**Background**

Drywall finishers cover taped flat seams with a wide coat of joint compound that is slightly thicker in the middle. With a hand trowel this is slow and uneven. We want a drywall flat box: a hand tool that is filled with compound, runs along the wall on a long handle and lays the coat in one pass.

**Goals**

- Lay the standard 300 mm coat width.
- Deliver at least 1.3 litres per filling.
- Offer at least five repeatable settings for the extra thickness at the middle, from 0.5 mm or less to 2 mm or more.
- Stop the flow by itself when the user eases the push. This may cost no more than 40 N of the push.
- Sit steadily on a wall that is twisted by 5 mm across the tool's width.
- Open without tools, by at least 75° from the emptied position, so that a hand can wash the inside.
- Let the user replace the smoothing edge on site with a screwdriver, and set it out evenly for 1 mm of wear.

**Constraints**

- Volume: 2,000 a year.
- Factory cost: at most US$90, with assembly.
- Mass: at most 2.0 kg, empty and without the handle, because it is also used overhead.
- Width: at most 370 mm over everything, for narrow wall returns.
- Load: up to 150 N of push from the handle, thousands of strokes a week.
- Handle: existing handles must fit. Their foot is up to 5 mm thick and has two open slots, 108 mm apart, for 10-32 UNF posts. It is clamped by hand.
- Filling: from a compound pump, through the opening by which the compound leaves.
- Environment: water-based, gritty compound; washed daily with water and a brush; stored damp.

---

## What 150 N does to the compound

The compound must be squeezed out by the handle's push. I compare two ways and size them for the brief's 1.3 litres. The other main choices are in the same table.

| Choice | Taken | Weighed against it | Why that loses |
|---|---|---|---|
| Squeezing | plate hinged at the rear, sweeping a sector | straight piston, 300 × 100 mm, 44 mm stroke | 800 mm of wiping lip, and a piston far wider than its guides are long, pushed off centre by a pole |
| Body | extruded plates screwed between two sides | die-cast shell | if tools cost $40,000, they add $10 a box over two years, a ninth of the cost aim |
| Crown setting | cam bending a leaf spring | cam pressing the blade holder directly | the crown changes only about 0.4 mm per setting, so 0.1 mm of error is a quarter of a step |
| Running gear | rocking axle | fixed axle | on a twisted wall a wheel or a blade end hangs in the air |

The chamber is 300 mm wide, with a radius of 138 mm about the hinge. With the handle posts 96 mm from the hinge, 150 N gives 150 × 96 / (300 × 138² / 2) = 0.0050 MPa, or about 0.05 bar. That is little for the walls. Stiffness, sealing and wear matter more.

## A chamber that seals on four edges

The plate works through 32°, between two latches and the floor. It sweeps ½ × 138² × 0.558 × 300 mm³ = 1.6 litres.

A nitrile gasket grips the plate's three free edges. Its lip is pressed 0.74 mm on the curved front wall and 0.8 mm on the sides, and pressure spreads it tighter. A rib in its channel snaps into a groove of the plate. The fourth edge is a round bead, 11 mm across, which rubs on a hollow seal in the bottom plate.

Two tapered nuts under the plate end the stroke on the floor. Unloaded, they keep the lip 0.7 mm clear of the floor's screw ports. The full push bends the floor and may use this up, so the sag at the nuts has to be worked out, and the nuts lengthened if the lip would touch. The compound leaves past the floor's front edge, through a throat about 15 mm wide.

## Stopping the flow and opening up

Two tension springs lift the plate. Near the floor each is stretched 41 mm at 1.77 N/mm, which gives 73 N on a lever of 16.9 mm. Together they give 2.5 Nm, or 26 N at the posts.

With the latches turned aside, the plate rises until it rests on the spring anchors of the sides. Bevels inside the sides and a rolled shoulder on the front plate lead the lip back in.

The handle's foot goes under captive wing nuts, which lift 6.8 mm.

## A crown set by force

The blade sits in a brass bar, cross-slotted and rolled to an arch so that it springs up. Brass has little more than half of steel's modulus, so a small leaf can bend the bar. Two pins press it flatter.

The leaf is 1.2 × 10.5 mm and spans 156 mm between the pins. Its rate is 48EI/L³ = 3.7 N/mm. It starts with 3.8 mm of preload, about 14 N. The dial's five flats stand 11.2, 13.1, 14.8, 16.6 and 18.5 mm from its rivet, and its back is the fully open setting. Each step adds about 6 N.

Turned past its fifth flat to its stop, the dial would press the leaf with 49 N if the pins did not yield: 49 × 156 / 4 / 1.63 mm³ = 1,170 MPa at the hole. It therefore needs spring-temper strip of 1,400 MPa.

A 0.5 mm nitrile strip seals the moving bar to the front plate. It is staked into the bar and clamped by a bracket.

## Four points on a twisted wall

The box stands on two tyres and the two ends of the blade. The axle rocks 1.6° each way on one centre bolt until it meets the sides. The wheels sit close outside the sides, on shoulder bolts with 3.2 mm heads, to keep the width down.

## Materials that survive washing

The mass limit points to aluminium for the large pieces, since steel would weigh nearly three times as much. Most small pieces that rub or carry threads are stainless or brass.

| Pieces | Material | Process and what it asks |
|---|---|---|
| Front, bottom and pressure plates | 6061-T6, red anodised | extrude, saw, mill, drill; one section, with open screw ports in the first two |
| Side plates | 6061-T6, black anodised | mill from 5 mm plate; round inside corners |
| Axle | 6061-T6, black anodised | saw bar, drill, tap |
| Latches | 6063-T6 | slice a ridged extrusion, mill, drill |
| Blade holder | brass C260 | roll, mill, slot with a ball mill for round roots, stake |
| Blade; leaf spring | 301 spring strip | cut and camber; laser cut and bend |
| Packing strips for the blade, supplied loose (not in the model yet) | stainless 304 | cut from flat wire, 1.6 mm wide |
| Return springs | 301 spring wire | coil, form hooks, stress relieve |
| Bracket, clips, shoes, dial | stainless 304, 1.2 mm | laser cut; bend shoes and dial at one thickness |
| Pivots, anchors, special nuts, wheel bolts | stainless 303 | turn from bar |
| Pin guides, rivet | stainless 304 | turn, then rivet over |
| Crown pins; dial rod | brass C260; stainless 304 | cold head; bend from wire; rolled threads |
| Axle sleeve | brass C360 | turn |
| Gasket, tyres | nitrile | compression mould |
| Hinge seal; flexible strip | nitrile | extrude; die cut |
| Hubs | acetal | turn |

Screws, standard nuts, washers, posts, wing nuts and plain bushes are bought. Twelve equal 6-32 screws hold the body: ten in the extruded ports and two in the hinge pivots.

## Building it round the trapped plate

1. Rivet the pin guides into the front plate. Add pins, nuts, leaf, dial and latches.
2. Fit pivots and anchors to the sides.
3. Fit bushes, gasket, anchors and handle fixings to the pressure plate.
4. Draw the hinge seal into the bottom plate and lay the plate's bead against it.
5. Screw on the left side, then the right, trapping the pressure plate.
6. Fit the holder with its strip, blade and bracket, then the bracket's screws, clips, shoes and blade screws.
7. Hook on the springs and bolt on the axle with its wheels.

## Check against the brief

- **Coat width:** met. The compound is fed over the full 300 mm between the shoes, and the blade is 320 mm long. A 285 mm chamber would make a narrower tool, but its compound would have to spread under the shoes to reach 300 mm. The price is a holder and an outlet edge that bend about a sixth more under the same push, (300 / 285)³ = 1.17, so the crown's range and the edge's sag must be tested.
- **1.3 litres:** met, 1.6 litres swept.
- **Crown:** six settings, met. The range is estimated at 0.2 to 3.0 mm at 0.05 bar; to be tested.
- **Flow stops by itself:** the effort is met, 26 N. The return against the seals' drag is to be tested.
- **Twisted wall:** met; 1.6° over the 330 mm track is 9 mm.
- **Opening:** met, 89° from the emptied position, without tools.
- **Edge replaced and set out:** even setting out is still open, as it needs packing strips that have yet to be drawn; the change of blade is to be tested, and the kinks eased if it sticks. The end screws can feed 2.1 mm, and after 1 mm the groove still holds 1.3 mm of the blade. But each kink that grips the blade may hold 25 N, and 25 × 50³ / 3EI = 1.8 mm, so with the screws alone the ends can bend out before the middle follows. Four packing strips are therefore to come with the box, 0.25, 0.5, 0.75 and 1 mm high. The one that equals the wear goes behind the blade, between the end screws. It is 314 mm long and backs all but the last 3 mm at each end, so the whole edge stands out evenly again. The blade has to come out to fit it, and the user may have to draw the middle out by hand. The blade stands only 0.5 mm out of the bar, so it must be set out little by little.
- **Mass:** met by calculation. The pieces' volumes and densities give about 1.85 kg, against 2.0 kg allowed; a first box is still to be weighed.
- **Width:** met, 348 mm over the wheel bolts.
- **Handle:** met; 10-32 posts 108 mm apart, 6.8 mm for the foot.
- **Filling:** through the outlet, as asked; the fit of the pump's spout is to be tested.
- **Load:** to be tested. 150 N makes only 0.05 bar, but the outlet edge and the blade holder need a life test.
- **Environment:** to be tested, above all the wear of the seals in gritty compound.
- **Volume:** the processes suit 2,000 a year; their tools are not costed.
- **Cost:** not costed, so US$90 is open until pieces, tools and assembly are priced, before release. Extruded plates, shared screws and flat sheet pieces serve it.

Weak spots, not all of them settled:

- The 32° stroke is short, because the latches and the floor's screw ports limit it.
- The shoes' toes stand about 0.2 mm off the wall, so the blade's ends carry the front.
- The outlet edge may sag 0.8 mm under pressure, and 1.6 mm with the full push on the stop nuts (estimates, to be tested).
- The holder's slot roots may come close to brass's yield during a pass, or reach it, also an estimate. I can't release it so: the root stress has to be worked out with its notch effect, and shallower slots or a harder temper chosen if it comes near yield. Then it needs a fatigue test.
- The gasket's mould shuts off without draft at the ends of its legs and may leave flash to trim.

design.py (build123d, millimetres) builds the pieces and their assembly, and ends with product, the parts list, where each made piece names the folder of its shop programs. Its other words: bodies: what moves as one, the first standing still; joins: how the copies of a body hold; joints: a tree, each at 0 in the pose drawn; holds_by: the pair that keeps a setting, or hand, or load; lifted: off the floor for this move; stops: copies that meet at the end of a range; followers: pushed along until they touch; rolls: how it runs on the floor; springs: their two ends; order: each copy with the way it comes from, and how far; show: about six seconds of the product at work; comes_out: pulls right out; along: threaded on before the wire is fixed; pushed: stays until it is moved on; limbs: a latch, tab or flap that bends as part of its piece; yearly: how many are made in a year; spec: the ratings, loads, sizes and flows of such a product. Part 1 of 2:

FILE: design.py
"""In the box's own frame x runs forward from the hinge to the blade, y along the blade, z up from the soles of the shoes."""
from collections import namedtuple
from math import asin, atan2, cos, degrees, hypot, radians, sin, sqrt, tan

from build123d import *


Thread = namedtuple("Thread", "d pitch drill clear")
UNC4, UNC6 = Thread(2.85, 0.635, 2.25, 3.2), Thread(3.5, 0.794, 2.7, 3.8)  # 4-40, 6-32
UNC8, UNF10 = Thread(4.17, 0.794, 3.4, 4.5), Thread(4.83, 0.794, 4.05, 5.1)  # 8-32, 10-32
SHEET = 1.2  # stainless sheet, bent at a radius of one thickness

# Chamber: a sector about the hinge
HALF, HINGE_Z, CHAMBER_R, BEAD_D = 150, 36.5, 138, 11
OPEN = 83  # the plate's angle above the soles
PORT_R, PORT_SLIT, DIE_R = 3.2, 1.5, 0.5  # DIE_R: the corners of extruded sections
FRONT_PORTS = [(134.7, 93.3, -70), (143.5, 22.8, 40)]  # screw ports: x, z, direction of the slit
FLOOR_PORTS = [(-6, 44.5, 120), (15.7, 21.5, -35), (66.5, 14.3, -100)]  # every slit opens to the dry side
BODY_SCREW_L, PORT_THREAD_L = 12.7, 12

# Front plate
WALL, SHOULDER_R = 2.3, 6
LIP_X, LIP_Z, LIP_T, LIP_LINES, LINE_DEPTH = 149.3, 97, 3.5, (134, 148), 0.2
LEDGE_X, LEDGE_Z, LEDGE_T, LEDGE_R, GUTTER_Z = 154.2, 19.8, 2.5, 0.8, 24.8
SKIRT_X, SKIRT_Z, SKIRT_TOE, SKIRT_THREAD_L = 142.2, 7.5, 138, 4.1  # its threads are blind, to keep the wiped face whole

# Bottom plate
FLOOR_T, FLOOR_Z, FLOOR_REAR_Z = 2.1, 4.3, 28  # its upper face at the outlet and under the hinge
OUTLET_X, EAR, EAR_LAND = 120, 10, 2
FLOOR_SLOPE = degrees(atan2(FLOOR_REAR_Z - FLOOR_Z, OUTLET_X))
KEEL_X, KEEL_W, KEEL_Z = 86, 4, 2.2  # a rib under the floor, where the plate nuts land
TONGUE_X, TONGUE_RAMP, TONGUE_L = 92, 5, 1.3  # the front of the floor is housed in the side plates
BACK_X, BACK_T = -6, 4.7
SEAL_D, SEAL_BORE, SEAL_SQUEEZE, SEAL_FOOT = 4, 2.8, 0.9, 6.4
SEAL_X = (SEAL_SQUEEZE - SEAL_D - BEAD_D) / 2
SEAL_HALF = HALF + 0.3  # seal and strip are cut long, to butt on the sides
FLANGE_T, FLANGE_Z, TAB_Z, TAB_W = 3, 10, 2, 40

# Side plates
SIDE_T, BEVEL, RECESS, SIDE_TOP, NOSE_X, LOBE_Z = 5, 1.5, 1.6, 99, 148.8, 17
WEB = SIDE_T - RECESS
SIDE_OUTLINE = [(-12.5, 57.5), (-12.5, 27, 3), (6.5, 22.3, 5), (9.5, LOBE_Z, 2), (28.5, LOBE_Z, 10), (92.5, SHEET, 10),
                (152.2, SHEET, 2), (154.5, 20, 2), (145, 25.5, 7), (145, 61, 100), (141, 90.5, 3.5), (NOSE_X, 91.5, 2),
                (NOSE_X, SIDE_TOP, 2), (129, SIDE_TOP)]
BAND_SLOPE, BAND_Z, BAND_W, BAND_EDGE, TOE_Z = 17, 16, 26, 1, -24  # heights at x = 0
SHOE_X, SHOE_Z, SHOE_HOLES = 100, 15, [(111.5, 11.2), (127, 9)]
SHOE_WEB, SHOE_HOLE_D = 4.2, 4.2  # wide holes let clip and shoe be closed on the blade holder
POCKET_GAP, POCKET_R, NOTCH_R = 0.7, 2.2, 1.1
LEAD_START, LEAD_DEPTH, LEAD_ANGLE = 16, 2, 30  # a bevel inside the long top edge leads the gasket's lip in
HOUSING_W, HOUSING_DEPTH = FLOOR_T + 0.2, TONGUE_L + 0.2
KEY_L, KEY_W, KEY_PLAY = 9, 6, 0.1  # an oblong key places each pivot and keeps it from turning

# Pressure plate, in its own frame: x from the hinge, z out of the chamber
PLATE_L, PLATE_HALF, PLATE_T, PLATE_EDGE = 135.5, 146.5, 3, 0.4  # its three edges are milled to size and lie inside the gasket
POST_X, POST_Y, ANCHOR_X, ANCHOR_Y = 96, 54, 113, 128
BUSH_ID, BUSH_OD, BUSH_L, BEAD_BORE_L = 6, 8, 8, 10  # plastic sleeve bearing 6 x 8 x 8
PIVOT_FLANGE, PIVOT_L, JOURNAL_D, THRUST_T = 2.5, 13, 5.92, 0.8
GASKET_BACK, GASKET_FACE, GASKET_LIP = 2.7, 4.5, 11  # from the plate's middle plane
GASKET_L = 134  # the plate runs on into the heel, and backs it where the latches bear
GASKET_LAP, GASKET_HEEL, GASKET_TIP, LIP_END = 12, 2.8, 4.3, 0.8  # from GASKET_L and PLATE_HALF
GASKET_BACK_LAP, GASKET_HUG = 8, 0.3
GASKET_GAP, CHANNEL_L = 2.5, 14  # the channel is as wide as the plate at its root, and closes to GASKET_GAP at its mouth
CATCH_IN, CATCH_W, CATCH_H = 3.5, 2, 0.8  # a rib in the channel catches in a groove of the plate
CATCH_LINE = [(x, s * (PLATE_HALF - CATCH_IN)) for s in (-1, 1) for x in (PLATE_L - CATCH_IN, BEAD_D)[::s]]
LIP_FOOT, LIP_RUN_OUT = (2, -6.5), 45
NOTCH_Y, NOTCH_W, NOTCH_DEPTH = 102, 11, 6
CONE_AF, CONE_H, CONE_HEX_H, CONE_TIP_D = 12, 15, 4.5, 6.8
T_NUT_D, T_NUT_T, T_SPIGOT_D, T_SPIGOT_L = 14, 2.2, 8, 2.7
POST_L, POST_RISE, WING_HUB_H = 25.4, 16, 5.5  # posts for a flat-box handle, 10-32 UNF x 1 in
ANCHOR_D, ANCHOR_H, ANCHOR_BASE = 12, 10.5, 6.5
ANCHOR_HEAD, ANCHOR_NECK, ANCHOR_GROOVE = 8.2, 5.8, 2.5  # the head passes through the spring's eye
ANCHOR_SEAT = ANCHOR_BASE + ANCHOR_GROOVE / 2
SIDE_ANCHOR_X = 17.5
SPRING_D, SPRING_WIRE, SPRING_COILS, SPRING_FREE = 12, 1.7, 37.25, 89  # no initial tension; the hooks are crossed, and 12 long

# Blade holder
CROWN, CROWN_HALF = 1.4, HALF + SHOE_WEB + SHEET  # the blade's arch from shoe to shoe, on the dial's first flat
CROWN_R = CROWN_HALF ** 2 / (2 * CROWN)
HOLDER_PRELOAD = 2.9  # the bar is rolled to an arch of so many degrees; on the first flat the leaf presses it straight
BLADE_L, BLADE_T, BLADE_H, BLADE_EDGE, BLADE_X = 320, 1.6, 2.8, 0.2, 147.4
BLADE_PLAY, BLADE_KINK_L, BLADE_KINK_R, BLADE_PRELOAD = 0.1, 50, 20, 2  # its ends are bent BLADE_PRELOAD degrees further than they sit
BLADE_LINE = [(-BLADE_PLAY / 2, -BLADE_L / 2), (BLADE_PLAY / 2, BLADE_KINK_L - BLADE_L / 2),
              (BLADE_PLAY / 2, BLADE_L / 2 - BLADE_KINK_L), (-BLADE_PLAY / 2, BLADE_L / 2)]
HOLDER_L, HOLDER_X, HOLDER_W, HOLDER_Z, HOLDER_H = 324, 143.8, 7.5, 0.5, 6.5
HOLDER_FRONT, HOLDER_TOP = HOLDER_X + HOLDER_W, HOLDER_Z + HOLDER_H
HOLDER_STEP, HOLDER_CHAMFER = 1, 1.5
SLOTS, SLOT_PITCH, SLOT_DEPTH = 23, 12.5, 1.8
SLOT_YS = [(k - SLOTS // 2) * SLOT_PITCH for k in range(SLOTS)]
SLOT_W = 1  # the smallest ball mill
DIMPLE_X, DIMPLE_D = 146.8, 1.2
TOOTH_TIP, TOOTH_H = 0.3, 0.3  # under each dimple the punch drives a tooth into the strip
DIMPLE_YS = [s * y for s in (-1, 1) for y in [(k + 0.5) * SLOT_PITCH for k in range(SLOTS // 2)] + [141.5, 147]]
NECK_IN, NECK_OUT, NECK_FRONT, REBATE_X, REBATE_Z = HALF - 0.1, 156.9, 149.7, 145.4, 3.6
BLADE_SCREW_Y, BLADE_SCREW_L = 159.2, 6.35
STRIP_Z, STRIP_GAP, STRIP_END = 5.1, 0.6, 148  # the strip slips freely into its groove before it is staked
STRIP_T, STRIP_SQUEEZED, STRIP_R, STRIP_TOP = 0.5, 0.4, 0.6, 17.1  # its corner is the slack for the holder's travel
STRIP_REAR = SKIRT_X - (STRIP_T - STRIP_SQUEEZED) / 2
BRACKET_Z, BRACKET_H, BRACKET_T, BRACKET_SCREWS, BRACKET_PITCH = 14, 6.2, SHEET, 8, 39
BRACKET_YS = [(k - (BRACKET_SCREWS - 1) / 2) * BRACKET_PITCH for k in range(BRACKET_SCREWS)]
CLIP_END, SHOE_RAMP_X, SOLE_W = 152.3, 128.5, SHOE_WEB + 2 * SHEET

# Crown adjuster
PIN_X, PIN_Y, WIRE_D = 150.3, 78, 3
PIN_L, PIN_THREAD_L, PIN_AF, PIN_HEAD_H = 42, 18, 5.5, 2
GUIDE_D, GUIDE_H, GUIDE_BORE = 6.4, 6.4, 3.6
GUIDE_SEAT, GUIDE_SPIGOT, RIM_D, RIM_T = 5, 4.95, 6, 0.5  # its rim is rolled over under the ledge
LEAF_L, LEAF_W, LEAF_T, LEAF_Z, LEAF_HOLE = 172, 10.5, 1.2, 39, 3.7
LEAF_KINK_Y, LEAF_KINK, LEAF_KINK_R, LEAF_PRELOAD = 30, 0.5, 10, 4.5  # its ends are bent LEAF_PRELOAD degrees further than they sit
DIAL_FLATS = [(-5, -11.2), (7.6, -11.2), (14.8, -2.8), (14.8, 7.7), (8, 17.5), (-5, 19.5)]  # y, z from the rivet
DIAL_W, DIAL_CORNER, FOLD_Y, FOLD_Z = 6.5, 0.5, -7.5, 9
RIVET_HEAD_D, RIVET_HEAD_H = 5.6, 1.8
RIVET_D, RIVET_HOLE, RIVET_L, TAIL_D, PEEN_D, PEEN_H = 3.85, 4, DIAL_W + 0.2, 3, 5.2, 0.8
DIAL_Z, DIAL_TOP = LEAF_Z + LEAF_T - DIAL_FLATS[0][1], DIAL_FLATS[-1][1]
DIAL_TICKS = [[(Vector(a) + b) / 2 * part for part in (0.65, 0.88)] for a, b in zip(DIAL_FLATS, DIAL_FLATS[1:])]  # for the numerals
TICK_W, TICK_DEPTH = 0.2, 0.3
ROD_L, ROD_THREAD_L, EYE_R, EYE_NECK, EYE_WRAP = 39.5, 16.5, 3.5, 60, 280
TALL_AF, TALL_H, TALL_HEX_H, TALL_TIP_D = 6, 8, 6, 5
LOCK_AF, LOCK_H = 7.9, 4.3  # 6-32 nylon-insert nut
PIN_NUT_Z = LEAF_Z - (PIN_Y + LOCK_AF / 3 - LEAF_KINK_Y) * tan(radians(LEAF_KINK))

# Latches
LATCH_X, LATCH_Y, LATCH_REACH, LATCH_HEEL, LATCH_W, LATCH_T, LATCH_CORNER = 142.5, 128.8, 23.5, 5.5, 12.5, 2.5, 2.2
RIDGE_X, RIDGE_W, RIDGE_H, RIB_R, RIBS = 5.5, 9.5, 7.8, 0.8, 4
RIDGE_NOSE, LATCH_SEAT_D = 30, 12
LATCH_WASHER, WAVE_T, LATCH_NUT_AF = 1.5, 0.5, 8.7
LATCH_Z = LIP_Z + LATCH_WASHER

# Running gear
AXLE_X, AXLE_Z, AXLE_W, AXLE_H, AXLE_EDGE, AXLE_HALF, AXLE_THREAD_L = 7.5, 8, 9.5, 9.5, 0.5, 159.5, 12
SLEEVE_D, SLEEVE_BORE, AXLE_BORE, END_PLAY, WASHER_T = 6.42, 4.9, 6.5, 0.3, 1
FLANGE_X = AXLE_X + (AXLE_W + END_PLAY) / 2 + WASHER_T
AXLE_BOLT_L, AXLE_AF, AXLE_NUT_H = 22.2, 9.5, 6
HUB_D, HUB_W, TYRE_D, TYRE_CORD, TYRE_STRETCH = 21, 9, 29.5, 6, 0.4
BOLT_AF, BOLT_HEAD_H, BOLT_THREAD_L, BOLT_CHAMFER = 11, 3.2, 9, 0.5
RELIEF_D, RELIEF_W = 3.8, 1.5  # the bolt seats on its shoulder, with thread locker
BOLT_SHOULDER = HUB_W + 2 * WASHER_T + END_PLAY
BOLT_SEAT = BOLT_HEAD_H + BOLT_SHOULDER
BOLT_L = BOLT_SEAT + BOLT_THREAD_L


def lean(along, up, height):
    """The angle through which the point (along, up) is raised about the origin to stand at that height."""
    return degrees(asin(height / hypot(along, up)) - atan2(up, along))


def outline(*corners):
    """A face through (x, y) or (x, y, radius) corners."""
    with BuildSketch() as face:
        Polygon(*[c[:2] for c in corners], align=None)
        for x, y, radius in (c for c in corners if len(c) == 3):
            fillet(face.vertices().sort_by_distance((x, y, 0))[0], radius)
    return face.sketch


def span(x0, x1, y0, y1, *radius):
    """A rectangle between its limits."""
    return outline((x0, y0, *radius), (x1, y0, *radius), (x1, y1, *radius), (x0, y1, *radius))


def track(points, width):
    """A groove with round ends along the points."""
    return Face(Wire.make_polygon(points, close=False).offset_2d(width / 2))


def turned(*corners, flats=0):
    """(r, z) corners revolved about z, within a hexagon if it has flats."""
    with BuildPart() as part:
        with BuildSketch(Plane.XZ):
            add(outline(*corners))
        revolve(axis=Axis.Z)
        if flats:
            with BuildSketch():
                RegularPolygon(flats / 2, 6, major_radius=False)
            extrude(amount=HALF, both=True, mode=Mode.INTERSECT)
    return part.part


def ends(x, y, z):
    """A place on the left and on the right, z pointing outward."""
    return [Pos(x, s * y, z) * Rot(-s * 90, 0, 0) for s in (-1, 1)]


def pair(x, y, z, turn=Rot()):
    """A place on the left and on the right, both the same way up."""
    return [Pos(x, s * y, z) * turn for s in (-1, 1)]


def on_circle(face, centre, radius):
    """The corners of a sketch where other edges run into a circle."""
    lies_on = lambda point: abs((Vector(point) - centre).length - radius) < 0.001
    return [v for edge in face.edges() if not lies_on(edge @ 0.5) for v in edge.vertices() if lies_on(v)]


def with_ports(section, ports):
    """An extruded section with open screw ports at the tap's core size."""
    places = [Pos(x, z) * Rot(0, 0, slit) for x, z, slit in ports]
    with BuildSketch() as face:
        add(section)
        with Locations(*places):
            Circle(PORT_R)
        fillet([v for place in places for v in on_circle(face, place.position, PORT_R)], DIE_R)
        with Locations(*places):
            Circle(UNC6.drill / 2, mode=Mode.SUBTRACT)
            Rectangle(PORT_R + 0.2, PORT_SLIT, align=(Align.MIN, Align.CENTER), mode=Mode.SUBTRACT)
    return face.sketch


def port_mouths(ports):
    return [place for x, z, _ in ports for place in ends(x, HALF, z)]


def front_section():
    shoulder_z = LIP_Z - SHOULDER_R
    shoulder = Vector(sqrt((CHAMBER_R + SHOULDER_R) ** 2 - (shoulder_z - HINGE_Z) ** 2), shoulder_z)
    top_x, low_x = (port[0] for port in FRONT_PORTS)
    with BuildSketch() as face:
        with Locations((0, HINGE_Z)):
            Circle(CHAMBER_R + WALL)
        Polygon((0, HINGE_Z), (OUTLET_X, SKIRT_Z), (LEDGE_X, SKIRT_Z), (LEDGE_X, shoulder_z), shoulder, align=None, mode=Mode.INTERSECT)
        with BuildLine():  # the wall rolls over into the lip and leads the gasket in
            root = shoulder + (Vector(0, HINGE_Z) - shoulder).normalized() * SHOULDER_R
            RadiusArc(root, (shoulder.X, LIP_Z), SHOULDER_R)
            Polyline((shoulder.X, LIP_Z), (LIP_X, LIP_Z), (LIP_X, LIP_Z - LIP_T), (top_x, LIP_Z - LIP_T), shoulder, root)
        make_face()
        fillet(face.vertices().group_by(Axis.X)[-1], DIE_R)
        add(outline((OUTLET_X + EAR, SKIRT_Z), (SKIRT_TOE, SKIRT_Z, DIE_R), (SKIRT_X, BRACKET_Z - BRACKET_H / 2, DIE_R),
                    (SKIRT_X, LEDGE_Z - LEDGE_T, DIE_R), (LEDGE_X, LEDGE_Z - LEDGE_T, LEDGE_R), (LEDGE_X, LEDGE_Z, LEDGE_R),
                    (low_x, LEDGE_Z), (low_x, GUTTER_Z), (OUTLET_X + EAR, GUTTER_Z)))  # skirt and ledge
        with Locations((0, HINGE_Z)):
            Circle(CHAMBER_R, mode=Mode.SUBTRACT)
        fillet(on_circle(face, (0, HINGE_Z), CHAMBER_R + WALL), DIE_R)
        fillet(face.vertices().sort_by_distance((OUTLET_X, SKIRT_Z, 0))[0], DIE_R)
        with Locations(*[(x, LIP_Z + DIE_R - LINE_DEPTH) for x in LIP_LINES]):
            Circle(DIE_R, mode=Mode.SUBTRACT)
    return with_ports(face.sketch, FRONT_PORTS)


def make_front_plate():
    with BuildPart() as part:
        with BuildSketch(Plane.XZ):
            add(front_section())
        extrude(amount=HALF, both=True)
        with Locations(*port_mouths(FRONT_PORTS)):
            Hole(UNC6.d / 2, PORT_THREAD_L)
        with Locations(*pair(LATCH_X, LATCH_Y, LIP_Z)):
            Hole(UNC8.clear / 2, LIP_T)
        with Locations(*pair(PIN_X, PIN_Y, LEDGE_Z)):
            Hole(GUIDE_SEAT / 2, LEDGE_T)
        with Locations((PIN_X, 0, LEDGE_Z)):
            Hole(UNC6.clear / 2, LEDGE_T)
        with Locations(*[Pos(SKIRT_X, y, BRACKET_Z) * Rot(0, 90, 0) for y in BRACKET_YS]):
            Hole(UNC4.d / 2, SKIRT_THREAD_L)
    return part.part


def rise(x):
    """The height of the floor's upper face."""
    return FLOOR_Z + max(OUTLET_X - x, 0) * tan(radians(FLOOR_SLOPE))


def dovetail():
    """The foot of the hinge seal, and the groove that holds it."""
    return outline((-SEAL_D / 2, -SEAL_FOOT / 2, 0.4), (0, -SEAL_D / 2), (0, SEAL_D / 2), (-SEAL_D / 2, SEAL_FOOT / 2, 0.4))


def bottom_section():
    under = lambda x, *radius: (x, rise(x) - FLOOR_T, *radius)
    rib = lambda x, width, z: [under(x), (x, z, DIE_R), (x + width, z, DIE_R), under(x + width)]
    back, top = BACK_X - BACK_T, FLOOR_PORTS[0][1]
    with BuildSketch() as face:
        add(outline((OUTLET_X + EAR, FLOOR_Z), (OUTLET_X, FLOOR_Z), (BACK_X, rise(BACK_X), 3), (BACK_X, top), (back, top - PORT_R, 2),
                    under(back, 6), *rib(FLANGE_X, FLANGE_T, TAB_Z), *rib(KEEL_X, KEEL_W, KEEL_Z), under(OUTLET_X), under(OUTLET_X + EAR)))
        with Locations((SEAL_X, HINGE_Z)):
            add(dovetail(), mode=Mode.SUBTRACT)
            Rectangle(SEAL_D, SEAL_D + SEAL_SQUEEZE / 2, mode=Mode.SUBTRACT)  # room for the seal to bulge
    return with_ports(face.sketch, FLOOR_PORTS)


def outlet():
    """The cut-out with sloping ends through which the compound leaves."""
    wide, narrow = HALF - EAR_LAND + 2 * EAR, HALF - EAR_LAND - EAR
    return outline((OUTLET_X + 3 * EAR, wide), (OUTLET_X, narrow, EAR), (OUTLET_X, -narrow, EAR), (OUTLET_X + 3 * EAR, -wide))


def bottom_plan():
    """Both ends step out to a tongue."""
    end = [(-2 * EAR, HALF), (TONGUE_X, HALF, EAR), (TONGUE_X + TONGUE_RAMP, HALF + TONGUE_L), (OUTLET_X + 2 * EAR, HALF + TONGUE_L)]
    return outline(*[(x, -y, *radius) for x, y, *radius in end], *end[::-1])


def make_bottom_plate():
    with BuildPart() as part:
        with BuildSketch(Plane.XZ):
            add(bottom_section())
        extrude(amount=2 * HALF, both=True)
        extrude(bottom_plan(), 2 * HINGE_Z, mode=Mode.INTERSECT)
        extrude(outlet(), FLOOR_Z, mode=Mode.SUBTRACT)
        with Locations(*pair(FLANGE_X, (HALF + TAB_W) / 2, 0)):  # the flange keeps its depth only at the axle's pivot
            Box(3 * FLANGE_T, HALF, 2 * FLANGE_Z, mode=Mode.SUBTRACT)
        with Locations(Pos(FLANGE_X, 0, AXLE_Z) * Rot(0, -90, 0)):
            Hole(UNF10.clear / 2, FLANGE_T)
        with Locations(*port_mouths(FLOOR_PORTS)):
            Hole(UNC6.d / 2, PORT_THREAD_L)
    return part.part


ON_HINGE = Pos(0, 0, HINGE_Z) * Rot(0, -OPEN, 0)
SIDE_ANCHOR = (ON_HINGE * Pos(SIDE_ANCHOR_X, 0, GASKET_BACK + ANCHOR_D / 2)).position  # the open plate rests on it
SIDE_HOLES = [(x, z) for x, z, _ in FRONT_PORTS + FLOOR_PORTS] + [(0, HINGE_Z)]
ON_BAND = Pos(0, BAND_Z) * Rot(0, 0, BAND_SLOPE)
TOP_EDGE = Line(SIDE_OUTLINE[0], SIDE_OUTLINE[-1])
LEAD_LINE = [TOP_EDGE @ (LEAD_START / TOP_EDGE.length), TOP_EDGE @ 1]
HOUSING_LINE = [(x, rise(x) - FLOOR_T / 2) for x in (TONGUE_X - 2, OUTLET_X, OUTLET_X + EAR + 1)]

def shoe_pocket():
    top, rear, front = SHOE_Z + POCKET_GAP, SHOE_X - POCKET_GAP, LEDGE_X + 5
    slope = tan(radians(BAND_SLOPE))
    return outline((rear, -3), (front, -3), (front, TOE_Z + front * slope), ((top - TOE_Z) / slope, top), (rear, top, POCKET_R))


def holder_notch():
    return span(HOLDER_X - 0.1, NECK_FRONT + 0.4, -3, HOLDER_TOP + 0.4, NOTCH_R)

def make_left_side_plate():
    """Lies on its inner face."""
    lead_w = LEAD_DEPTH / tan(radians(LEAD_ANGLE))
    with BuildPart() as part:
        extrude(outline(*SIDE_OUTLINE), SIDE_T)
        rim = part.edges().group_by(Axis.Z)[-1].sort_by_distance(TOP_EDGE @ 0.5)
        chamfer(rim[1:], BEVEL)  # all but the long top edge, which is bevelled inside
        with BuildSketch(Plane(LEAD_LINE[0], x_dir=(0, 0, 1), z_dir=TOP_EDGE % 0)):
            Polygon((0, -lead_w), (LEAD_DEPTH, 0), (0, lead_w), align=None)
        extrude(amount=TOP_EDGE.length - LEAD_START, mode=Mode.SUBTRACT)
        with Locations(*LEAD_LINE), Locations((0, 0, LEAD_DEPTH / 2)):
            Cone(lead_w, 0, LEAD_DEPTH, mode=Mode.SUBTRACT)
        with BuildSketch():
            add(track(HOUSING_LINE, HOUSING_W))
            with Locations((0, HINGE_Z)):
                SlotOverall(KEY_L, KEY_W)
        extrude(amount=HOUSING_DEPTH, mode=Mode.SUBTRACT)
        with BuildSketch(Plane(ON_BAND * Plane.YZ.location)):
            add(span(-BAND_W / 2, BAND_W / 2, WEB, SIDE_T))
            with Locations((0, SIDE_T - BAND_EDGE / 2)):
                Trapezoid(BAND_W + 2 * BAND_EDGE, BAND_EDGE, 45, rotation=180)
        extrude(amount=2 * HALF, both=True, mode=Mode.SUBTRACT)
        extrude(Pos(0, 0, SHOE_WEB) * shoe_pocket(), SIDE_T, mode=Mode.SUBTRACT)
        extrude(holder_notch(), SIDE_T, mode=Mode.SUBTRACT)
        with Locations(*SIDE_HOLES):
            Hole(UNC6.clear / 2)
        with Locations((SIDE_ANCHOR.X, SIDE_ANCHOR.Z)):
            Hole(UNC8.clear / 2)
        with Locations(*SHOE_HOLES):
            Hole(UNC6.d / 2)
    return part.part


def make_right_side_plate():
    return mirror(make_left_side_plate(), Plane.XZ)


def plate_section(length):
    with BuildSketch() as face:
        Circle(BEAD_D / 2)
        add(span(0, length, -PLATE_T / 2, PLATE_T / 2))
        chamfer(face.vertices().group_by(Axis.X)[-1], PLATE_EDGE)
    return face.sketch


def make_pressure_plate():
    with BuildPart() as part:
        with BuildSketch(Plane.XZ):
            add(plate_section(PLATE_L))
        extrude(amount=PLATE_HALF, both=True)
        with BuildSketch(Plane.XY.offset(-PLATE_T / 2)):
            add(track(CATCH_LINE, CATCH_W))
        extrude(amount=CATCH_H, mode=Mode.SUBTRACT)
        with Locations(*ends(0, PLATE_HALF, 0)):
            Hole(BUSH_OD / 2, BEAD_BORE_L)
        with Locations(*pair(POST_X, POST_Y, 0)):
            Hole(T_SPIGOT_D / 2)
        with Locations(*pair(ANCHOR_X, ANCHOR_Y, 0)):
            Hole(UNC8.clear / 2)
    return part.part


def round_plate(length, *corners):
    """A section (outward, z) run round the plate's three free edges."""
    with BuildPart() as part:
        with BuildLine():
            Polyline((0, PLATE_HALF), (length, PLATE_HALF), (length, -PLATE_HALF), (0, -PLATE_HALF))
        with BuildSketch(Plane.YZ.shift_origin((0, PLATE_HALF, 0))):
            add(outline(*corners))
        sweep(transition=Transition.RIGHT)
    return part.part


def make_gasket():
    """A rubber channel that grips the plate's edge; its lip wipes the front and side plates."""
    edge, tip, run_out = GASKET_L - GASKET_LAP, PLATE_HALF + GASKET_TIP, (LIP_RUN_OUT, -GASKET_LIP)
    with BuildPart() as part:
        add(round_plate(GASKET_L, (-GASKET_BACK_LAP, 0), (-GASKET_BACK_LAP, GASKET_BACK), (GASKET_HEEL, GASKET_BACK),
                        (GASKET_TIP, -GASKET_LIP), (GASKET_TIP - LIP_END, -GASKET_LIP), (0.5, -GASKET_FACE, 2),
                        (-GASKET_LAP, -GASKET_FACE), (-GASKET_LAP, 0)))
        add(round_plate(PLATE_L, (-CHANNEL_L, -GASKET_GAP / 2), (0, -PLATE_T / 2, PLATE_EDGE), (0, PLATE_T / 2, PLATE_EDGE),
                        (-CHANNEL_L, GASKET_GAP / 2)), mode=Mode.SUBTRACT)
        with BuildSketch(Plane.XY.offset(-PLATE_T / 2)):
            add(track(CATCH_LINE, CATCH_W))
        extrude(amount=CATCH_H, taper=20)
        with BuildSketch(Plane.XZ.offset(tip - LIP_END), Plane.XZ.offset(-tip)):  # ribs carry the sealing line on to the pivots
            Polygon(LIP_FOOT, run_out, (LIP_RUN_OUT, LIP_END - GASKET_LIP), (LIP_FOOT[0], -GASKET_FACE), align=None)
        extrude(amount=LIP_END)
        with BuildSketch(Plane.XZ):  # the legs press on the bead and the pivots, and the lip runs out toward them
            Circle(BEAD_D / 2 - GASKET_HUG)
            Polygon((0, 0), (0, -GASKET_LIP), run_out, LIP_FOOT, (LIP_FOOT[0], 0), align=None)
        extrude(amount=2 * HALF, both=True, mode=Mode.SUBTRACT)
        with BuildSketch(), Locations(*pair(edge, NOTCH_Y, 0)):
            add(outline((0, -NOTCH_W / 2), (NOTCH_DEPTH, -NOTCH_W / 5, 2.5), (NOTCH_DEPTH, NOTCH_W / 5, 2.5), (0, NOTCH_W / 2)))
        extrude(amount=-GASKET_LIP, mode=Mode.SUBTRACT)
    return part.part


def seal_section():
    """Hollow, so that the springs overcome its drag on the bead."""
    with BuildSketch() as face:
        Circle(SEAL_D / 2)
        add(dovetail())
        Circle(SEAL_BORE / 2, mode=Mode.SUBTRACT)
    return face.sketch


def make_hinge_seal():
    with BuildPart() as part:
        extrude(Plane.XZ * seal_section(), SEAL_HALF, both=True)
    return part.part


def bored(profile, bore, flats=0):
    """A turned piece with a hole right through."""
    return turned((bore / 2, profile[0][1]), *profile, (bore / 2, profile[-1][1]), flats=flats)


def corner(flats):
    return flats / sqrt(3)


# Turned profiles: (r, z), from the lowest z upward
PIVOT = [(BEAD_D / 2, 0), (BEAD_D / 2, TONGUE_L + PIVOT_FLANGE), (JOURNAL_D / 2, TONGUE_L + PIVOT_FLANGE),
         (JOURNAL_D / 2, PIVOT_L - 1), (JOURNAL_D / 2 - 0.6, PIVOT_L)]
PLATE_NUT = [(corner(CONE_AF), 0), (corner(CONE_AF), CONE_HEX_H), (CONE_TIP_D / 2, CONE_H)]
T_NUT = [(T_NUT_D / 2, 0), (T_NUT_D / 2, T_NUT_T), (T_SPIGOT_D / 2 - 0.1, T_NUT_T), (T_SPIGOT_D / 2 - 0.1, T_NUT_T + T_SPIGOT_L)]
ANCHOR = [(ANCHOR_D / 2, 0), (ANCHOR_D / 2, ANCHOR_BASE - 0.3), (ANCHOR_D / 2 - 0.3, ANCHOR_BASE), (ANCHOR_HEAD / 2, ANCHOR_BASE),
          (ANCHOR_HEAD / 2, ANCHOR_H - 0.4), (ANCHOR_HEAD / 2 - 0.4, ANCHOR_H)]
GUIDE = [(GUIDE_D / 2, 0), (GUIDE_D / 2, GUIDE_H), (GUIDE_SPIGOT / 2, GUIDE_H)]
RIM = [(GUIDE_SPIGOT / 2, GUIDE_H + LEDGE_T), (RIM_D / 2, GUIDE_H + LEDGE_T), (RIM_D / 2, GUIDE_H + LEDGE_T + RIM_T)]
DIAL_NUT = [(corner(TALL_AF), 0), (corner(TALL_AF), TALL_HEX_H), (TALL_TIP_D / 2, TALL_H)]
SLEEVE = [(SLEEVE_D / 2, 0), (SLEEVE_D / 2, AXLE_W + END_PLAY)]
HUB = [(HUB_D / 2, 0), (HUB_D / 2, HUB_W - 0.5), (HUB_D / 2 - 0.5, HUB_W)]


def pivot_key():
    with BuildSketch() as face:
        SlotOverall(KEY_L - KEY_PLAY, KEY_W - KEY_PLAY)
    return face.sketch


def make_pivot():
    with BuildPart() as part:
        add(bored(PIVOT, UNC6.d))
        with BuildSketch():
            Circle(BEAD_D)
            add(pivot_key(), mode=Mode.SUBTRACT)
        extrude(amount=TONGUE_L, mode=Mode.SUBTRACT)
    return part.part


def make_plate_nut():
    return bored(PLATE_NUT, UNF10.d, CONE_AF)


def make_t_nut():
    return bored(T_NUT, UNF10.d)


def make_anchor():
    with BuildPart() as part:
        add(bored(ANCHOR, UNC8.d))
        with BuildSketch(Plane.XZ):
            add(span(ANCHOR_NECK / 2, ANCHOR_D, ANCHOR_BASE, ANCHOR_BASE + ANCHOR_GROOVE))
        revolve(axis=Axis.Z, mode=Mode.SUBTRACT)
    return part.part


def hook_ends(side):
    """Where a spring's hooks bear, behind the necks of its two anchors."""
    low = Vector(SIDE_ANCHOR.X, side * (HALF - ANCHOR_SEAT), SIDE_ANCHOR.Z)
    high = (ON_HINGE * Pos(ANCHOR_X, side * ANCHOR_Y, PLATE_T / 2 + ANCHOR_SEAT)).position
    behind = (high - low).normalized() * (ANCHOR_NECK + SPRING_WIRE) / 2
    return low - behind, high + behind


SPRING_ENDS = [hook_ends(-1), hook_ends(1)]
SPRING_L = (SPRING_ENDS[0][1] - SPRING_ENDS[0][0]).length


def make_return_spring():
    return ring(SPRING_D - 2 * SPRING_WIRE, SPRING_D, SPRING_L)


def latch_section():
    crest, foot = Vector(0, RIDGE_H - RIB_R), Vector(RIDGE_W / 2, LATCH_T)
    with BuildSketch() as face:
        add(span(0, LATCH_W / 2, 0, LATCH_T))
        Polygon((0, LATCH_T), foot + (RIB_R / 2, 0), crest + (RIB_R / 2, 0), crest, align=None)
        with Locations(*[crest + (foot - crest) * k / RIBS for k in range(RIBS + 1)]):
            Circle(RIB_R)
        mirror(about=Plane.YZ)
    return face.sketch


def latch_plan():
    with BuildSketch() as face:
        add(span(-LATCH_HEEL, LATCH_REACH, -LATCH_W / 2, LATCH_W / 2))
        chamfer(face.vertices(), LATCH_CORNER)
    return face.sketch


def make_latch():
    """Turned over the pressure plate, it keeps the plate in the chamber."""
    with BuildPart() as part:
        with BuildSketch(Plane.YZ):
            add(latch_section())
        extrude(amount=LATCH_REACH, both=True)
        extrude(latch_plan(), 2 * RIDGE_H, mode=Mode.INTERSECT)
        with BuildSketch(Plane.XY.offset(LATCH_T)), Locations((RIDGE_X - LATCH_SEAT_D, 0)):  # round seat for the washer
            SlotOverall(2 * LATCH_SEAT_D, LATCH_SEAT_D)
        extrude(amount=RIDGE_H, mode=Mode.SUBTRACT)
        split(bisect_by=Plane(Pos(LATCH_REACH, 0, LATCH_T) * Rot(0, 90 - RIDGE_NOSE, 0)), keep=Keep.BOTTOM)
        Hole(UNC8.clear / 2)
    return part.part


def arch(y):
    """How far the blade's edge stands above the soles."""
    return CROWN - y ** 2 / (2 * CROWN_R)


def holder_bar():
    """The blade holder before it is staked."""
    groove = (BLADE_T + BLADE_PLAY) / 2
    with BuildPart() as part:
        with BuildSketch(Plane.XZ) as face:
            add(span(HOLDER_X, HOLDER_FRONT, HOLDER_Z, HOLDER_TOP))
            chamfer(face.vertices().group_by(Axis.Y)[0], HOLDER_CHAMFER)
            add(span(SKIRT_X, STRIP_END, STRIP_Z, STRIP_Z + STRIP_GAP), mode=Mode.SUBTRACT)
            add(span(SKIRT_X, HOLDER_X + HOLDER_STEP, STRIP_Z, HOLDER_TOP), mode=Mode.SUBTRACT)
        extrude(amount=HOLDER_L / 2, both=True)
        with BuildSketch(Plane.XZ):  # the underside and the blade's groove follow the crown
            add(span(SKIRT_X, LEDGE_X, 0, CROWN + HOLDER_Z))
            add(span(BLADE_X - groove, BLADE_X + groove, 0, CROWN + BLADE_H))
        revolve(axis=Axis((0, 0, CROWN - CROWN_R), (1, 0, 0)), mode=Mode.SUBTRACT)
        with BuildSketch(Plane.XZ.offset(NECK_IN), Plane.XZ.offset(-NECK_OUT)):  # necks, for the clip's finger and the shoe's toe
            add(span(NECK_FRONT, LEDGE_X, 0, SHOE_Z))
            add(span(SKIRT_X, REBATE_X, 0, REBATE_Z))
        extrude(amount=NECK_OUT - NECK_IN, mode=Mode.SUBTRACT)
        with BuildSketch(Plane.YZ):  # cross slots with round roots let it flex
            with Locations(*[(y, z) for y in SLOT_YS for z in (HOLDER_Z, HOLDER_TOP)]):
                SlotOverall(2 * SLOT_DEPTH, SLOT_W, rotation=90)
        extrude(amount=LEDGE_X, mode=Mode.SUBTRACT)
        with Locations(*pair(BLADE_X, BLADE_SCREW_Y, HOLDER_TOP)):
            Hole(UNC4.d / 2)
    return part.part


def make_blade_holder():
    with BuildPart() as part:
        add(holder_bar())
        with Locations(*[(DIMPLE_X, y, HOLDER_TOP) for y in DIMPLE_YS]):
            Cone(0, DIMPLE_D, DIMPLE_D, mode=Mode.SUBTRACT)
        with Locations(*[(DIMPLE_X, y, STRIP_Z + STRIP_GAP) for y in DIMPLE_YS]):
            Cone(TOOTH_TIP / 2, TOOTH_TIP / 2 + 2 * TOOTH_H, 2 * TOOTH_H)
    return part.part


def make_blade():
    """An edge-rolled trowel strip that smooths and does not cut, cambered to its groove. A kink near each end springs it against the flanks."""
    with BuildPart() as part:
        for start, end in zip(BLADE_LINE, BLADE_LINE[1:]):
            middle = [(a + b) / 2 for a, b in zip(start, end)]
            with BuildSketch(*[Plane(Pos(x, y, arch(y)) * Rot(90, 0, 0)) for x, y in (start, middle, end)]):
                RectangleRounded(BLADE_T, BLADE_H, BLADE_EDGE)
            loft()
    return part.part


def make_flexible_strip():
    """Seals the blade holder to the front plate and lets it bend."""
    rear, front, upper = STRIP_REAR, STRIP_REAR + STRIP_T, STRIP_Z + STRIP_T
    with BuildPart() as part:
        with BuildSketch(Plane.XZ):
            add(outline((rear, STRIP_TOP), (rear, STRIP_Z, STRIP_R + STRIP_T), (STRIP_END, STRIP_Z), (STRIP_END, upper),
                        (front, upper, STRIP_R), (front, STRIP_TOP)))
        extrude(amount=SEAL_HALF, both=True)
        with Locations(*[Pos(SKIRT_X, y, BRACKET_Z) * Rot(0, 90, 0) for y in BRACKET_YS]):
            Hole(UNC4.clear / 2)
    return part.part


def make_bracket():
    with BuildPart() as part:
        with BuildSketch():
            RectangleRounded(BRACKET_H, 2 * HALF - 1, 1)
            with Locations(*[(0, y) for y in BRACKET_YS]):
                Circle(UNC4.clear / 2, mode=Mode.SUBTRACT)
        extrude(amount=BRACKET_T)
    return part.part


def make_clip():
    """Holds the end of the blade holder down and back."""
    low = 2 * SHEET  # clear of the shoe's bend
    with BuildPart() as part:
        with BuildSketch():
            add(outline((SHOE_X, low), (CLIP_END - 0.5, low, 0.5), (CLIP_END, SHOE_Z - 3), (CLIP_END - 1, SHOE_Z, 1.5), (SHOE_X, SHOE_Z, 1)))
            add(span(HOLDER_X - 0.2, NECK_FRONT, 0, HOLDER_TOP), mode=Mode.SUBTRACT)
            with Locations(*SHOE_HOLES):
                Circle(SHOE_HOLE_D / 2, mode=Mode.SUBTRACT)
        extrude(amount=SHEET)
    return part.part


def shoe_cheek(low):
    with BuildSketch() as face:
        add(outline((SHOE_X, low), (REBATE_X, low), (REBATE_X, REBATE_Z), (HOLDER_X - 0.2, REBATE_Z), (SHOE_RAMP_X, SHOE_Z), (SHOE_X, SHOE_Z, 1)))
        with Locations(*SHOE_HOLES):
            Circle(SHOE_HOLE_D / 2, mode=Mode.SUBTRACT)
    return face.sketch


def make_left_shoe():
    with BuildPart() as part:
        with BuildSketch(Plane.YZ):
            add(outline((SHOE_Z, 0), (SHOE_Z, SHEET), (0, SHEET, 2 * SHEET), (0, SHEET - SOLE_W), (SHEET, SHEET - SOLE_W), (SHEET, 0, SHEET)))
        extrude(amount=REBATE_X)
        extrude(shoe_cheek(0), SOLE_W, both=True, mode=Mode.INTERSECT)
    return part.part


def make_right_shoe():
    return mirror(make_left_shoe(), Plane.XZ)


def make_crown_pin():
    thread = PIN_L - PIN_THREAD_L
    return turned((0, 0), (corner(PIN_AF), 0), (corner(PIN_AF), PIN_HEAD_H), (WIRE_D / 2, PIN_HEAD_H, 0.3), (WIRE_D / 2, thread),
                  (UNC6.d / 2, thread), (UNC6.d / 2, PIN_L), (0, PIN_L), flats=PIN_AF)


def make_pin_guide():
    return bored(GUIDE + RIM, GUIDE_BORE)


def leaf_plan():
    with BuildSketch() as face:
        RectangleRounded(LEAF_W, LEAF_L, 0.8)
        Circle(LEAF_HOLE / 2, mode=Mode.SUBTRACT)
        with Locations(*pair(0, LEAF_L / 2, 0)):
            SlotCenterToCenter(LEAF_L - 2 * PIN_Y + 2, LEAF_HOLE, rotation=90, mode=Mode.SUBTRACT)
    return face.sketch


def make_leaf_spring():
    """The dial presses its middle; its ends press the pins, which flatten the blade's crown."""
    drop = (LEAF_L - LEAF_KINK_Y) * tan(radians(LEAF_KINK))
    under = [(-LEAF_L, -drop), (-LEAF_KINK_Y, 0), (LEAF_KINK_Y, 0), (LEAF_L, -drop)]
    with BuildPart() as part:
        with BuildSketch(Plane.YZ):
            Polygon(*under, *[(y, z + LEAF_T) for y, z in under[::-1]], align=None)
        extrude(amount=LEAF_W, both=True)
        extrude(leaf_plan(), LEAF_W, both=True, mode=Mode.INTERSECT)
    return part.part

def dial_cheek(back):
    with BuildSketch() as face:
        add(outline(*[(y, z, DIAL_CORNER) for y, z in DIAL_FLATS[:-1]], DIAL_FLATS[-1], (back, DIAL_TOP), (back, FOLD_Z), (DIAL_FLATS[0][0], FOLD_Z)))
        Circle(RIVET_HOLE / 2, mode=Mode.SUBTRACT)
    return face.sketch


def make_dial():
    """A folded cam: five flats at rising distances from the rivet, and its back for fully open."""
    with BuildPart() as part:
        with BuildSketch():
            add(span(-DIAL_W / 2, DIAL_W / 2, FOLD_Y, 2 * DIAL_TOP, 2 * SHEET))
            offset(amount=-SHEET, mode=Mode.SUBTRACT)
        extrude(amount=DIAL_TOP, both=True)
        extrude(Plane.YZ * dial_cheek(FOLD_Y), DIAL_W, both=True, mode=Mode.INTERSECT)
        with BuildSketch(Plane.YZ.offset(DIAL_W / 2)):
            for inner, outer in DIAL_TICKS:
                SlotCenterPoint((inner + outer) / 2, outer, TICK_W)
        extrude(amount=-TICK_DEPTH, mode=Mode.SUBTRACT)
    return part.part


def make_rivet(end_d=PEEN_D, end_l=PEEN_H):
    """Its tail is peened over a shoulder that stands clear of the dial, so the cheeks stay apart and turn freely."""
    with BuildPart() as part:
        with BuildSketch(Plane.XZ):
            with BuildLine():
                Polyline((0, RIVET_L + RIVET_HEAD_H), (0, -end_l), (end_d / 2, -end_l), (end_d / 2, 0), (RIVET_D / 2, 0),
                         (RIVET_D / 2, RIVET_L), (RIVET_HEAD_D / 2, RIVET_L))
                TangentArc((0, RIVET_L + RIVET_HEAD_H), (RIVET_HEAD_D / 2, RIVET_L), tangent=(1, 0))
            make_face()
        revolve(axis=Axis.Z)
    return part.part


def make_dial_rod():
    neck = -2 * EYE_R * sin(radians(EYE_NECK))
    with BuildPart() as part:
        with BuildLine(Plane.YZ):
            Line((0, -ROD_L), (0, neck))
            CenterArc((EYE_R, neck), EYE_R, 180, -EYE_NECK)
            CenterArc((0, 0), EYE_R, -EYE_NECK, EYE_WRAP)
        with BuildSketch(Plane.XY.offset(-ROD_L)):
            Circle(WIRE_D / 2)
        sweep()
        with BuildSketch(Plane.XY.offset(-ROD_L)):
            Circle(UNC6.d / 2)
        extrude(amount=ROD_THREAD_L)
    return part.part


def make_dial_nut():
    return bored(DIAL_NUT, UNC6.d, TALL_AF)


def make_axle():
    with BuildPart() as part:
        with BuildSketch(Plane.XZ):
            RectangleRounded(AXLE_W, AXLE_H, AXLE_EDGE)
        extrude(amount=AXLE_HALF, both=True)
        with Locations(*ends(0, AXLE_HALF, 0)):
            Hole(UNF10.d / 2, AXLE_THREAD_L)
        with Locations(Rot(0, 90, 0)):
            Hole(AXLE_BORE / 2)
    return part.part


def make_axle_sleeve():
    return bored(SLEEVE, SLEEVE_BORE)


def make_hub():
    with BuildPart() as part:
        add(bored(HUB, BUSH_OD))
        with Locations((0, 0, HUB_W / 2)):
            Torus((TYRE_D - TYRE_CORD) / 2 + TYRE_STRETCH, TYRE_CORD / 2, mode=Mode.SUBTRACT)
    return part.part


def make_tyre():
    with BuildPart() as part:
        Torus((TYRE_D - TYRE_CORD) / 2, TYRE_CORD / 2)
    return part.part


WHEEL_BOLT = [(corner(BOLT_AF), BOLT_HEAD_H), (JOURNAL_D / 2, BOLT_HEAD_H), (JOURNAL_D / 2, BOLT_SEAT), (UNF10.d / 2, BOLT_SEAT),
              (UNF10.d / 2, BOLT_L - BOLT_CHAMFER), (UNF10.d / 2 - BOLT_CHAMFER, BOLT_L)]


def make_wheel_bolt():
    with BuildPart() as part:
        add(turned((0, 0), (BOLT_AF / 2, 0), (corner(BOLT_AF), BOLT_CHAMFER), *WHEEL_BOLT, (0, BOLT_L), flats=BOLT_AF))
        with BuildSketch(Plane.XZ):
            add(span(RELIEF_D / 2, JOURNAL_D, BOLT_SEAT, BOLT_SEAT + RELIEF_W))
        revolve(axis=Axis.Z, mode=Mode.SUBTRACT)
    return part.part


# Bought parts
def ring(bore, outside, length):
    with BuildPart() as part:
        with BuildSketch():
            Circle(outside / 2)
            Circle(bore / 2, mode=Mode.SUBTRACT)
        extrude(amount=length)
    return part.part


def shank(thread, length):
    return [(0, -length), (thread.d / 2 - 0.4, -length), (thread.d / 2, 0.4 - length), (thread.d / 2, 0)]


def slotted_screw(thread, length, head_d, head_h, dome):
    with BuildPart() as part:
        add(turned(*shank(thread, length), (head_d / 2, 0), (head_d / 2, head_h - dome, 0.5), (head_d / 5, head_h, 2), (0, head_h)))
        with Locations((0, 0, head_h)):
            Box(head_d, head_d / 6, 0.9 * head_h, rotation=(0, 0, 50), mode=Mode.SUBTRACT)
    return part.part


def socket_screw(thread, length, head_d, key):
    with BuildPart() as part:
        add(turned(*shank(thread, length), (head_d / 2, 0), (head_d / 2, thread.d, 0.5), (0, thread.d)))
        with BuildSketch(Plane.XY.offset(thread.d)):
            RegularPolygon(key / 2, 6, major_radius=False)
        extrude(amount=-thread.d / 2, mode=Mode.SUBTRACT)
    return part.part


def hex_screw(thread, length, flats, head_h):
    return turned(*shank(thread, length), (corner(flats), 0), (corner(flats), head_h - 0.4), (flats / 2, head_h), (0, head_h), flats=flats)


def lock_nut(thread, flats, height):
    return bored([(flats / 2 - 0.1, 0), (corner(flats), 0.4), (corner(flats), 0.6 * height), (0.47 * flats, 0.7 * height), (0.47 * flats, height, 0.9)], thread.d, flats)


def wing_nut(thread, height, across):
    with BuildPart() as part:
        add(turned((0, 0), (5, 0), (4, height), (0, height)))
        with BuildSketch(Plane.XZ):
            add(outline((3, 1), (across / 2 - 2, 3, 3), (across / 2 + 1, 2 * height, 2), (6, 2 * height, 2), (4.2, height - 0.5), (3, height - 0.5)))
            mirror(about=Plane.YZ)
        extrude(amount=1, both=True)
        Hole(thread.d / 2)
    return part.part


SCREWS = {"Body screw": ("slotted fillister screw 6-32 x 1/2 with locking patch", UNC6, BODY_SCREW_L, 5.7, 3, 0.8),  # thread, length, head, dome
          "Shoe screw": ("slotted fillister screw 6-32 x 1/4 with locking patch", UNC6, BLADE_SCREW_L, 5.7, 3, 0.8),
          "Anchor screw": ("slotted pan screw 8-32 x 3/8 with locking patch", UNC8, 9.5, 7.8, 2.4, 0.8),
          "Latch screw": ("slotted fillister screw 8-32 x 1/2", UNC8, BODY_SCREW_L, 6.8, 3.9, 0.7),
          "Blade screw": ("slotted fillister screw 4-40 x 1/4 with locking patch", UNC4, BLADE_SCREW_L, 4.4, 2.5, 0.6),
          "Bracket screw": ("slotted pan screw 4-40 x 3/16 with locking patch", UNC4, 4.75, 5.5, 1.7, 0.5)}

BLADE_TOP = BLADE_H + arch(BLADE_SCREW_Y)  # where the screws bear

# It stands on its tyres and the ends of its blade
TILT = lean(BLADE_X + BLADE_T / 2 - AXLE_X, AXLE_Z - arch(BLADE_L / 2), TYRE_D / 2)
BOX = Pos(AXLE_X, 0, TYRE_D / 2) * Rot(0, TILT, 0) * Pos(-AXLE_X, 0, -AXLE_Z)
PLATE = BOX * ON_HINGE
DOWN, FORWARD, REARWARD, FLAT_ON = Rot(180, 0, 0), Rot(0, 90, 0), Rot(0, -90, 0), Rot(0, 0, 30)

if __name__ == "__main__":
    screw = {name: slotted_screw(*sizes) for name, (_, *sizes) in SCREWS.items()}
    pivot, anchor, plate_nut, t_nut, spring = make_pivot(), make_anchor(), make_plate_nut(), make_t_nut(), make_return_spring()
    latch, clip, pin, guide = make_latch(), make_clip(), make_crown_pin(), make_pin_guide()
    hub, tyre, wheel_bolt = make_hub(), make_tyre(), make_wheel_bolt()
    bush, nut = ring(BUSH_ID, BUSH_OD, BUSH_L), lock_nut(UNC6, LOCK_AF, LOCK_H)
    sides = [BOX * p for p in ends(0, HALF, 0)]
    wheels = [BOX * p for p in ends(AXLE_X, AXLE_HALF, AXLE_Z)]
    rocker = BOX * Pos(FLANGE_X, 0, AXLE_Z) * REARWARD
    seats = [p for x, z in SIDE_HOLES for p in ends(x, HALF + (WEB if (x, z) == FLOOR_PORTS[1][:2] else SIDE_T), z)]
    assembly = Compound(children=[
        BOX * make_front_plate(),  # Front plate-1
        BOX * make_bottom_plate(),  # Bottom plate-1
        sides[0] * make_left_side_plate(),  # Left side plate-1
        sides[1] * make_right_side_plate(),  # Right side plate-1
        *[BOX * p * screw["Body screw"] for p in seats],  # Body screw
        *[BOX * p * pivot for p in ends(0, -HALF - TONGUE_L, HINGE_Z)[::-1]],  # Pivot
        *[BOX * p * ring(6.4, BEAD_D, THRUST_T) for p in ends(0, HALF - PIVOT_FLANGE - THRUST_T, HINGE_Z)],  # Pivot washer
        BOX * Pos(SEAL_X, 0, HINGE_Z) * make_hinge_seal(),  # Hinge seal-1
        PLATE * make_pressure_plate(),  # Pressure plate-1
        PLATE * make_gasket(),  # Gasket-1
        *[PLATE * p * bush for p in ends(0, PLATE_HALF - BUSH_L, 0)],  # Bush
        *[PLATE * p * plate_nut for p in pair(POST_X, POST_Y, -PLATE_T / 2, DOWN * FLAT_ON)],  # Plate nut
        *[PLATE * p * t_nut for p in pair(POST_X, POST_Y, PLATE_T / 2 + T_NUT_T, DOWN)],  # T nut
        *[PLATE * p * wing_nut(UNF10, WING_HUB_H, 22) for p in pair(POST_X, POST_Y, PLATE_T / 2 + T_NUT_T)],  # Wing nut
        *[PLATE * p * socket_screw(UNF10, POST_L, 7.9, 4) for p in pair(POST_X, POST_Y, POST_RISE)],  # Post
        *[BOX * p * anchor for p in ends(SIDE_ANCHOR.X, -HALF, SIDE_ANCHOR.Z)[::-1]],  # Anchor
        *[PLATE * p * anchor for p in pair(ANCHOR_X, ANCHOR_Y, PLATE_T / 2)],  # Anchor
        *[BOX * p * screw["Anchor screw"] for p in ends(SIDE_ANCHOR.X, HALF + SIDE_T, SIDE_ANCHOR.Z)],  # Anchor screw
        *[PLATE * p * screw["Anchor screw"] for p in pair(ANCHOR_X, ANCHOR_Y, -PLATE_T / 2, DOWN)],  # Anchor screw
        *[BOX * Plane(a, x_dir=(b - a).cross(Vector(0, 1, 0)), z_dir=b - a).location * spring for a, b in SPRING_ENDS],  # Return spring
        *[BOX * Pos(LATCH_X, s * LATCH_Y, LATCH_Z) * Rot(0, 0, -s * 90) * latch for s in (-1, 1)],  # Latch
        *[BOX * p * ring(4.3, 12, LATCH_WASHER) for p in pair(LATCH_X, LATCH_Y, LIP_Z)],  # Latch washer
        *[BOX * p * ring(4.3, 9, WAVE_T) for p in pair(LATCH_X, LATCH_Y, LATCH_Z + LATCH_T)],  # Wave washer
        *[BOX * p * screw["Latch screw"] for p in pair(LATCH_X, LATCH_Y, LATCH_Z + LATCH_T + WAVE_T)],  # Latch screw
        *[BOX * p * lock_nut(UNC8, LATCH_NUT_AF, LOCK_H) for p in pair(LATCH_X, LATCH_Y, LIP_Z - LIP_T, DOWN * FLAT_ON)],  # Latch nut
        BOX * make_blade_holder(),  # Blade holder-1
        BOX * Pos(BLADE_X, 0, BLADE_H / 2) * make_blade(),  # Blade-1
        *[BOX * p * screw["Blade screw"] for p in pair(BLADE_X, BLADE_SCREW_Y, BLADE_TOP + BLADE_SCREW_L)],  # Blade screw
        BOX * make_flexible_strip(),  # Flexible strip-1
        BOX * Pos(SKIRT_X + STRIP_SQUEEZED, 0, BRACKET_Z) * FORWARD * make_bracket(),  # Bracket-1
        *[BOX * Pos(SKIRT_X + STRIP_SQUEEZED + BRACKET_T, y, BRACKET_Z) * FORWARD * screw["Bracket screw"] for y in BRACKET_YS],  # Bracket screw
        *[BOX * Rot(90, 0, 0) * Pos(0, 0, z) * clip for z in (HALF + SHOE_WEB, -HALF - SHOE_WEB - SHEET)],  # Clip
        sides[0] * Pos(0, 0, SHOE_WEB + SHEET) * make_left_shoe(),  # Left shoe-1
        sides[1] * Pos(0, 0, SHOE_WEB + SHEET) * make_right_shoe(),  # Right shoe-1
        *[BOX * p * screw["Shoe screw"] for x, z in SHOE_HOLES for p in ends(x, HALF + SHOE_WEB + 2 * SHEET, z)],  # Shoe screw
        *[BOX * p * guide for p in pair(PIN_X, PIN_Y, LEDGE_Z + GUIDE_H, DOWN)],  # Pin guide
        *[BOX * p * pin for p in pair(PIN_X, PIN_Y, HOLDER_TOP)],  # Crown pin
        *[BOX * p * nut for p in pair(PIN_X, PIN_Y, PIN_NUT_Z - LOCK_H)],  # Lock nut
        BOX * Pos(PIN_X, 0, LEDGE_Z - LEDGE_T) * DOWN * FLAT_ON * nut,  # Lock nut-3
        BOX * Pos(PIN_X, 0, LEAF_Z) * make_leaf_spring(),  # Leaf spring-1
        BOX * Pos(PIN_X, 0, DIAL_Z) * make_dial(),  # Dial-1
        BOX * Pos(PIN_X, 0, DIAL_Z) * make_dial_rod(),  # Dial rod-1
        BOX * Pos(PIN_X + DIAL_W / 2 - RIVET_L, 0, DIAL_Z) * FORWARD * make_rivet(),  # Rivet-1
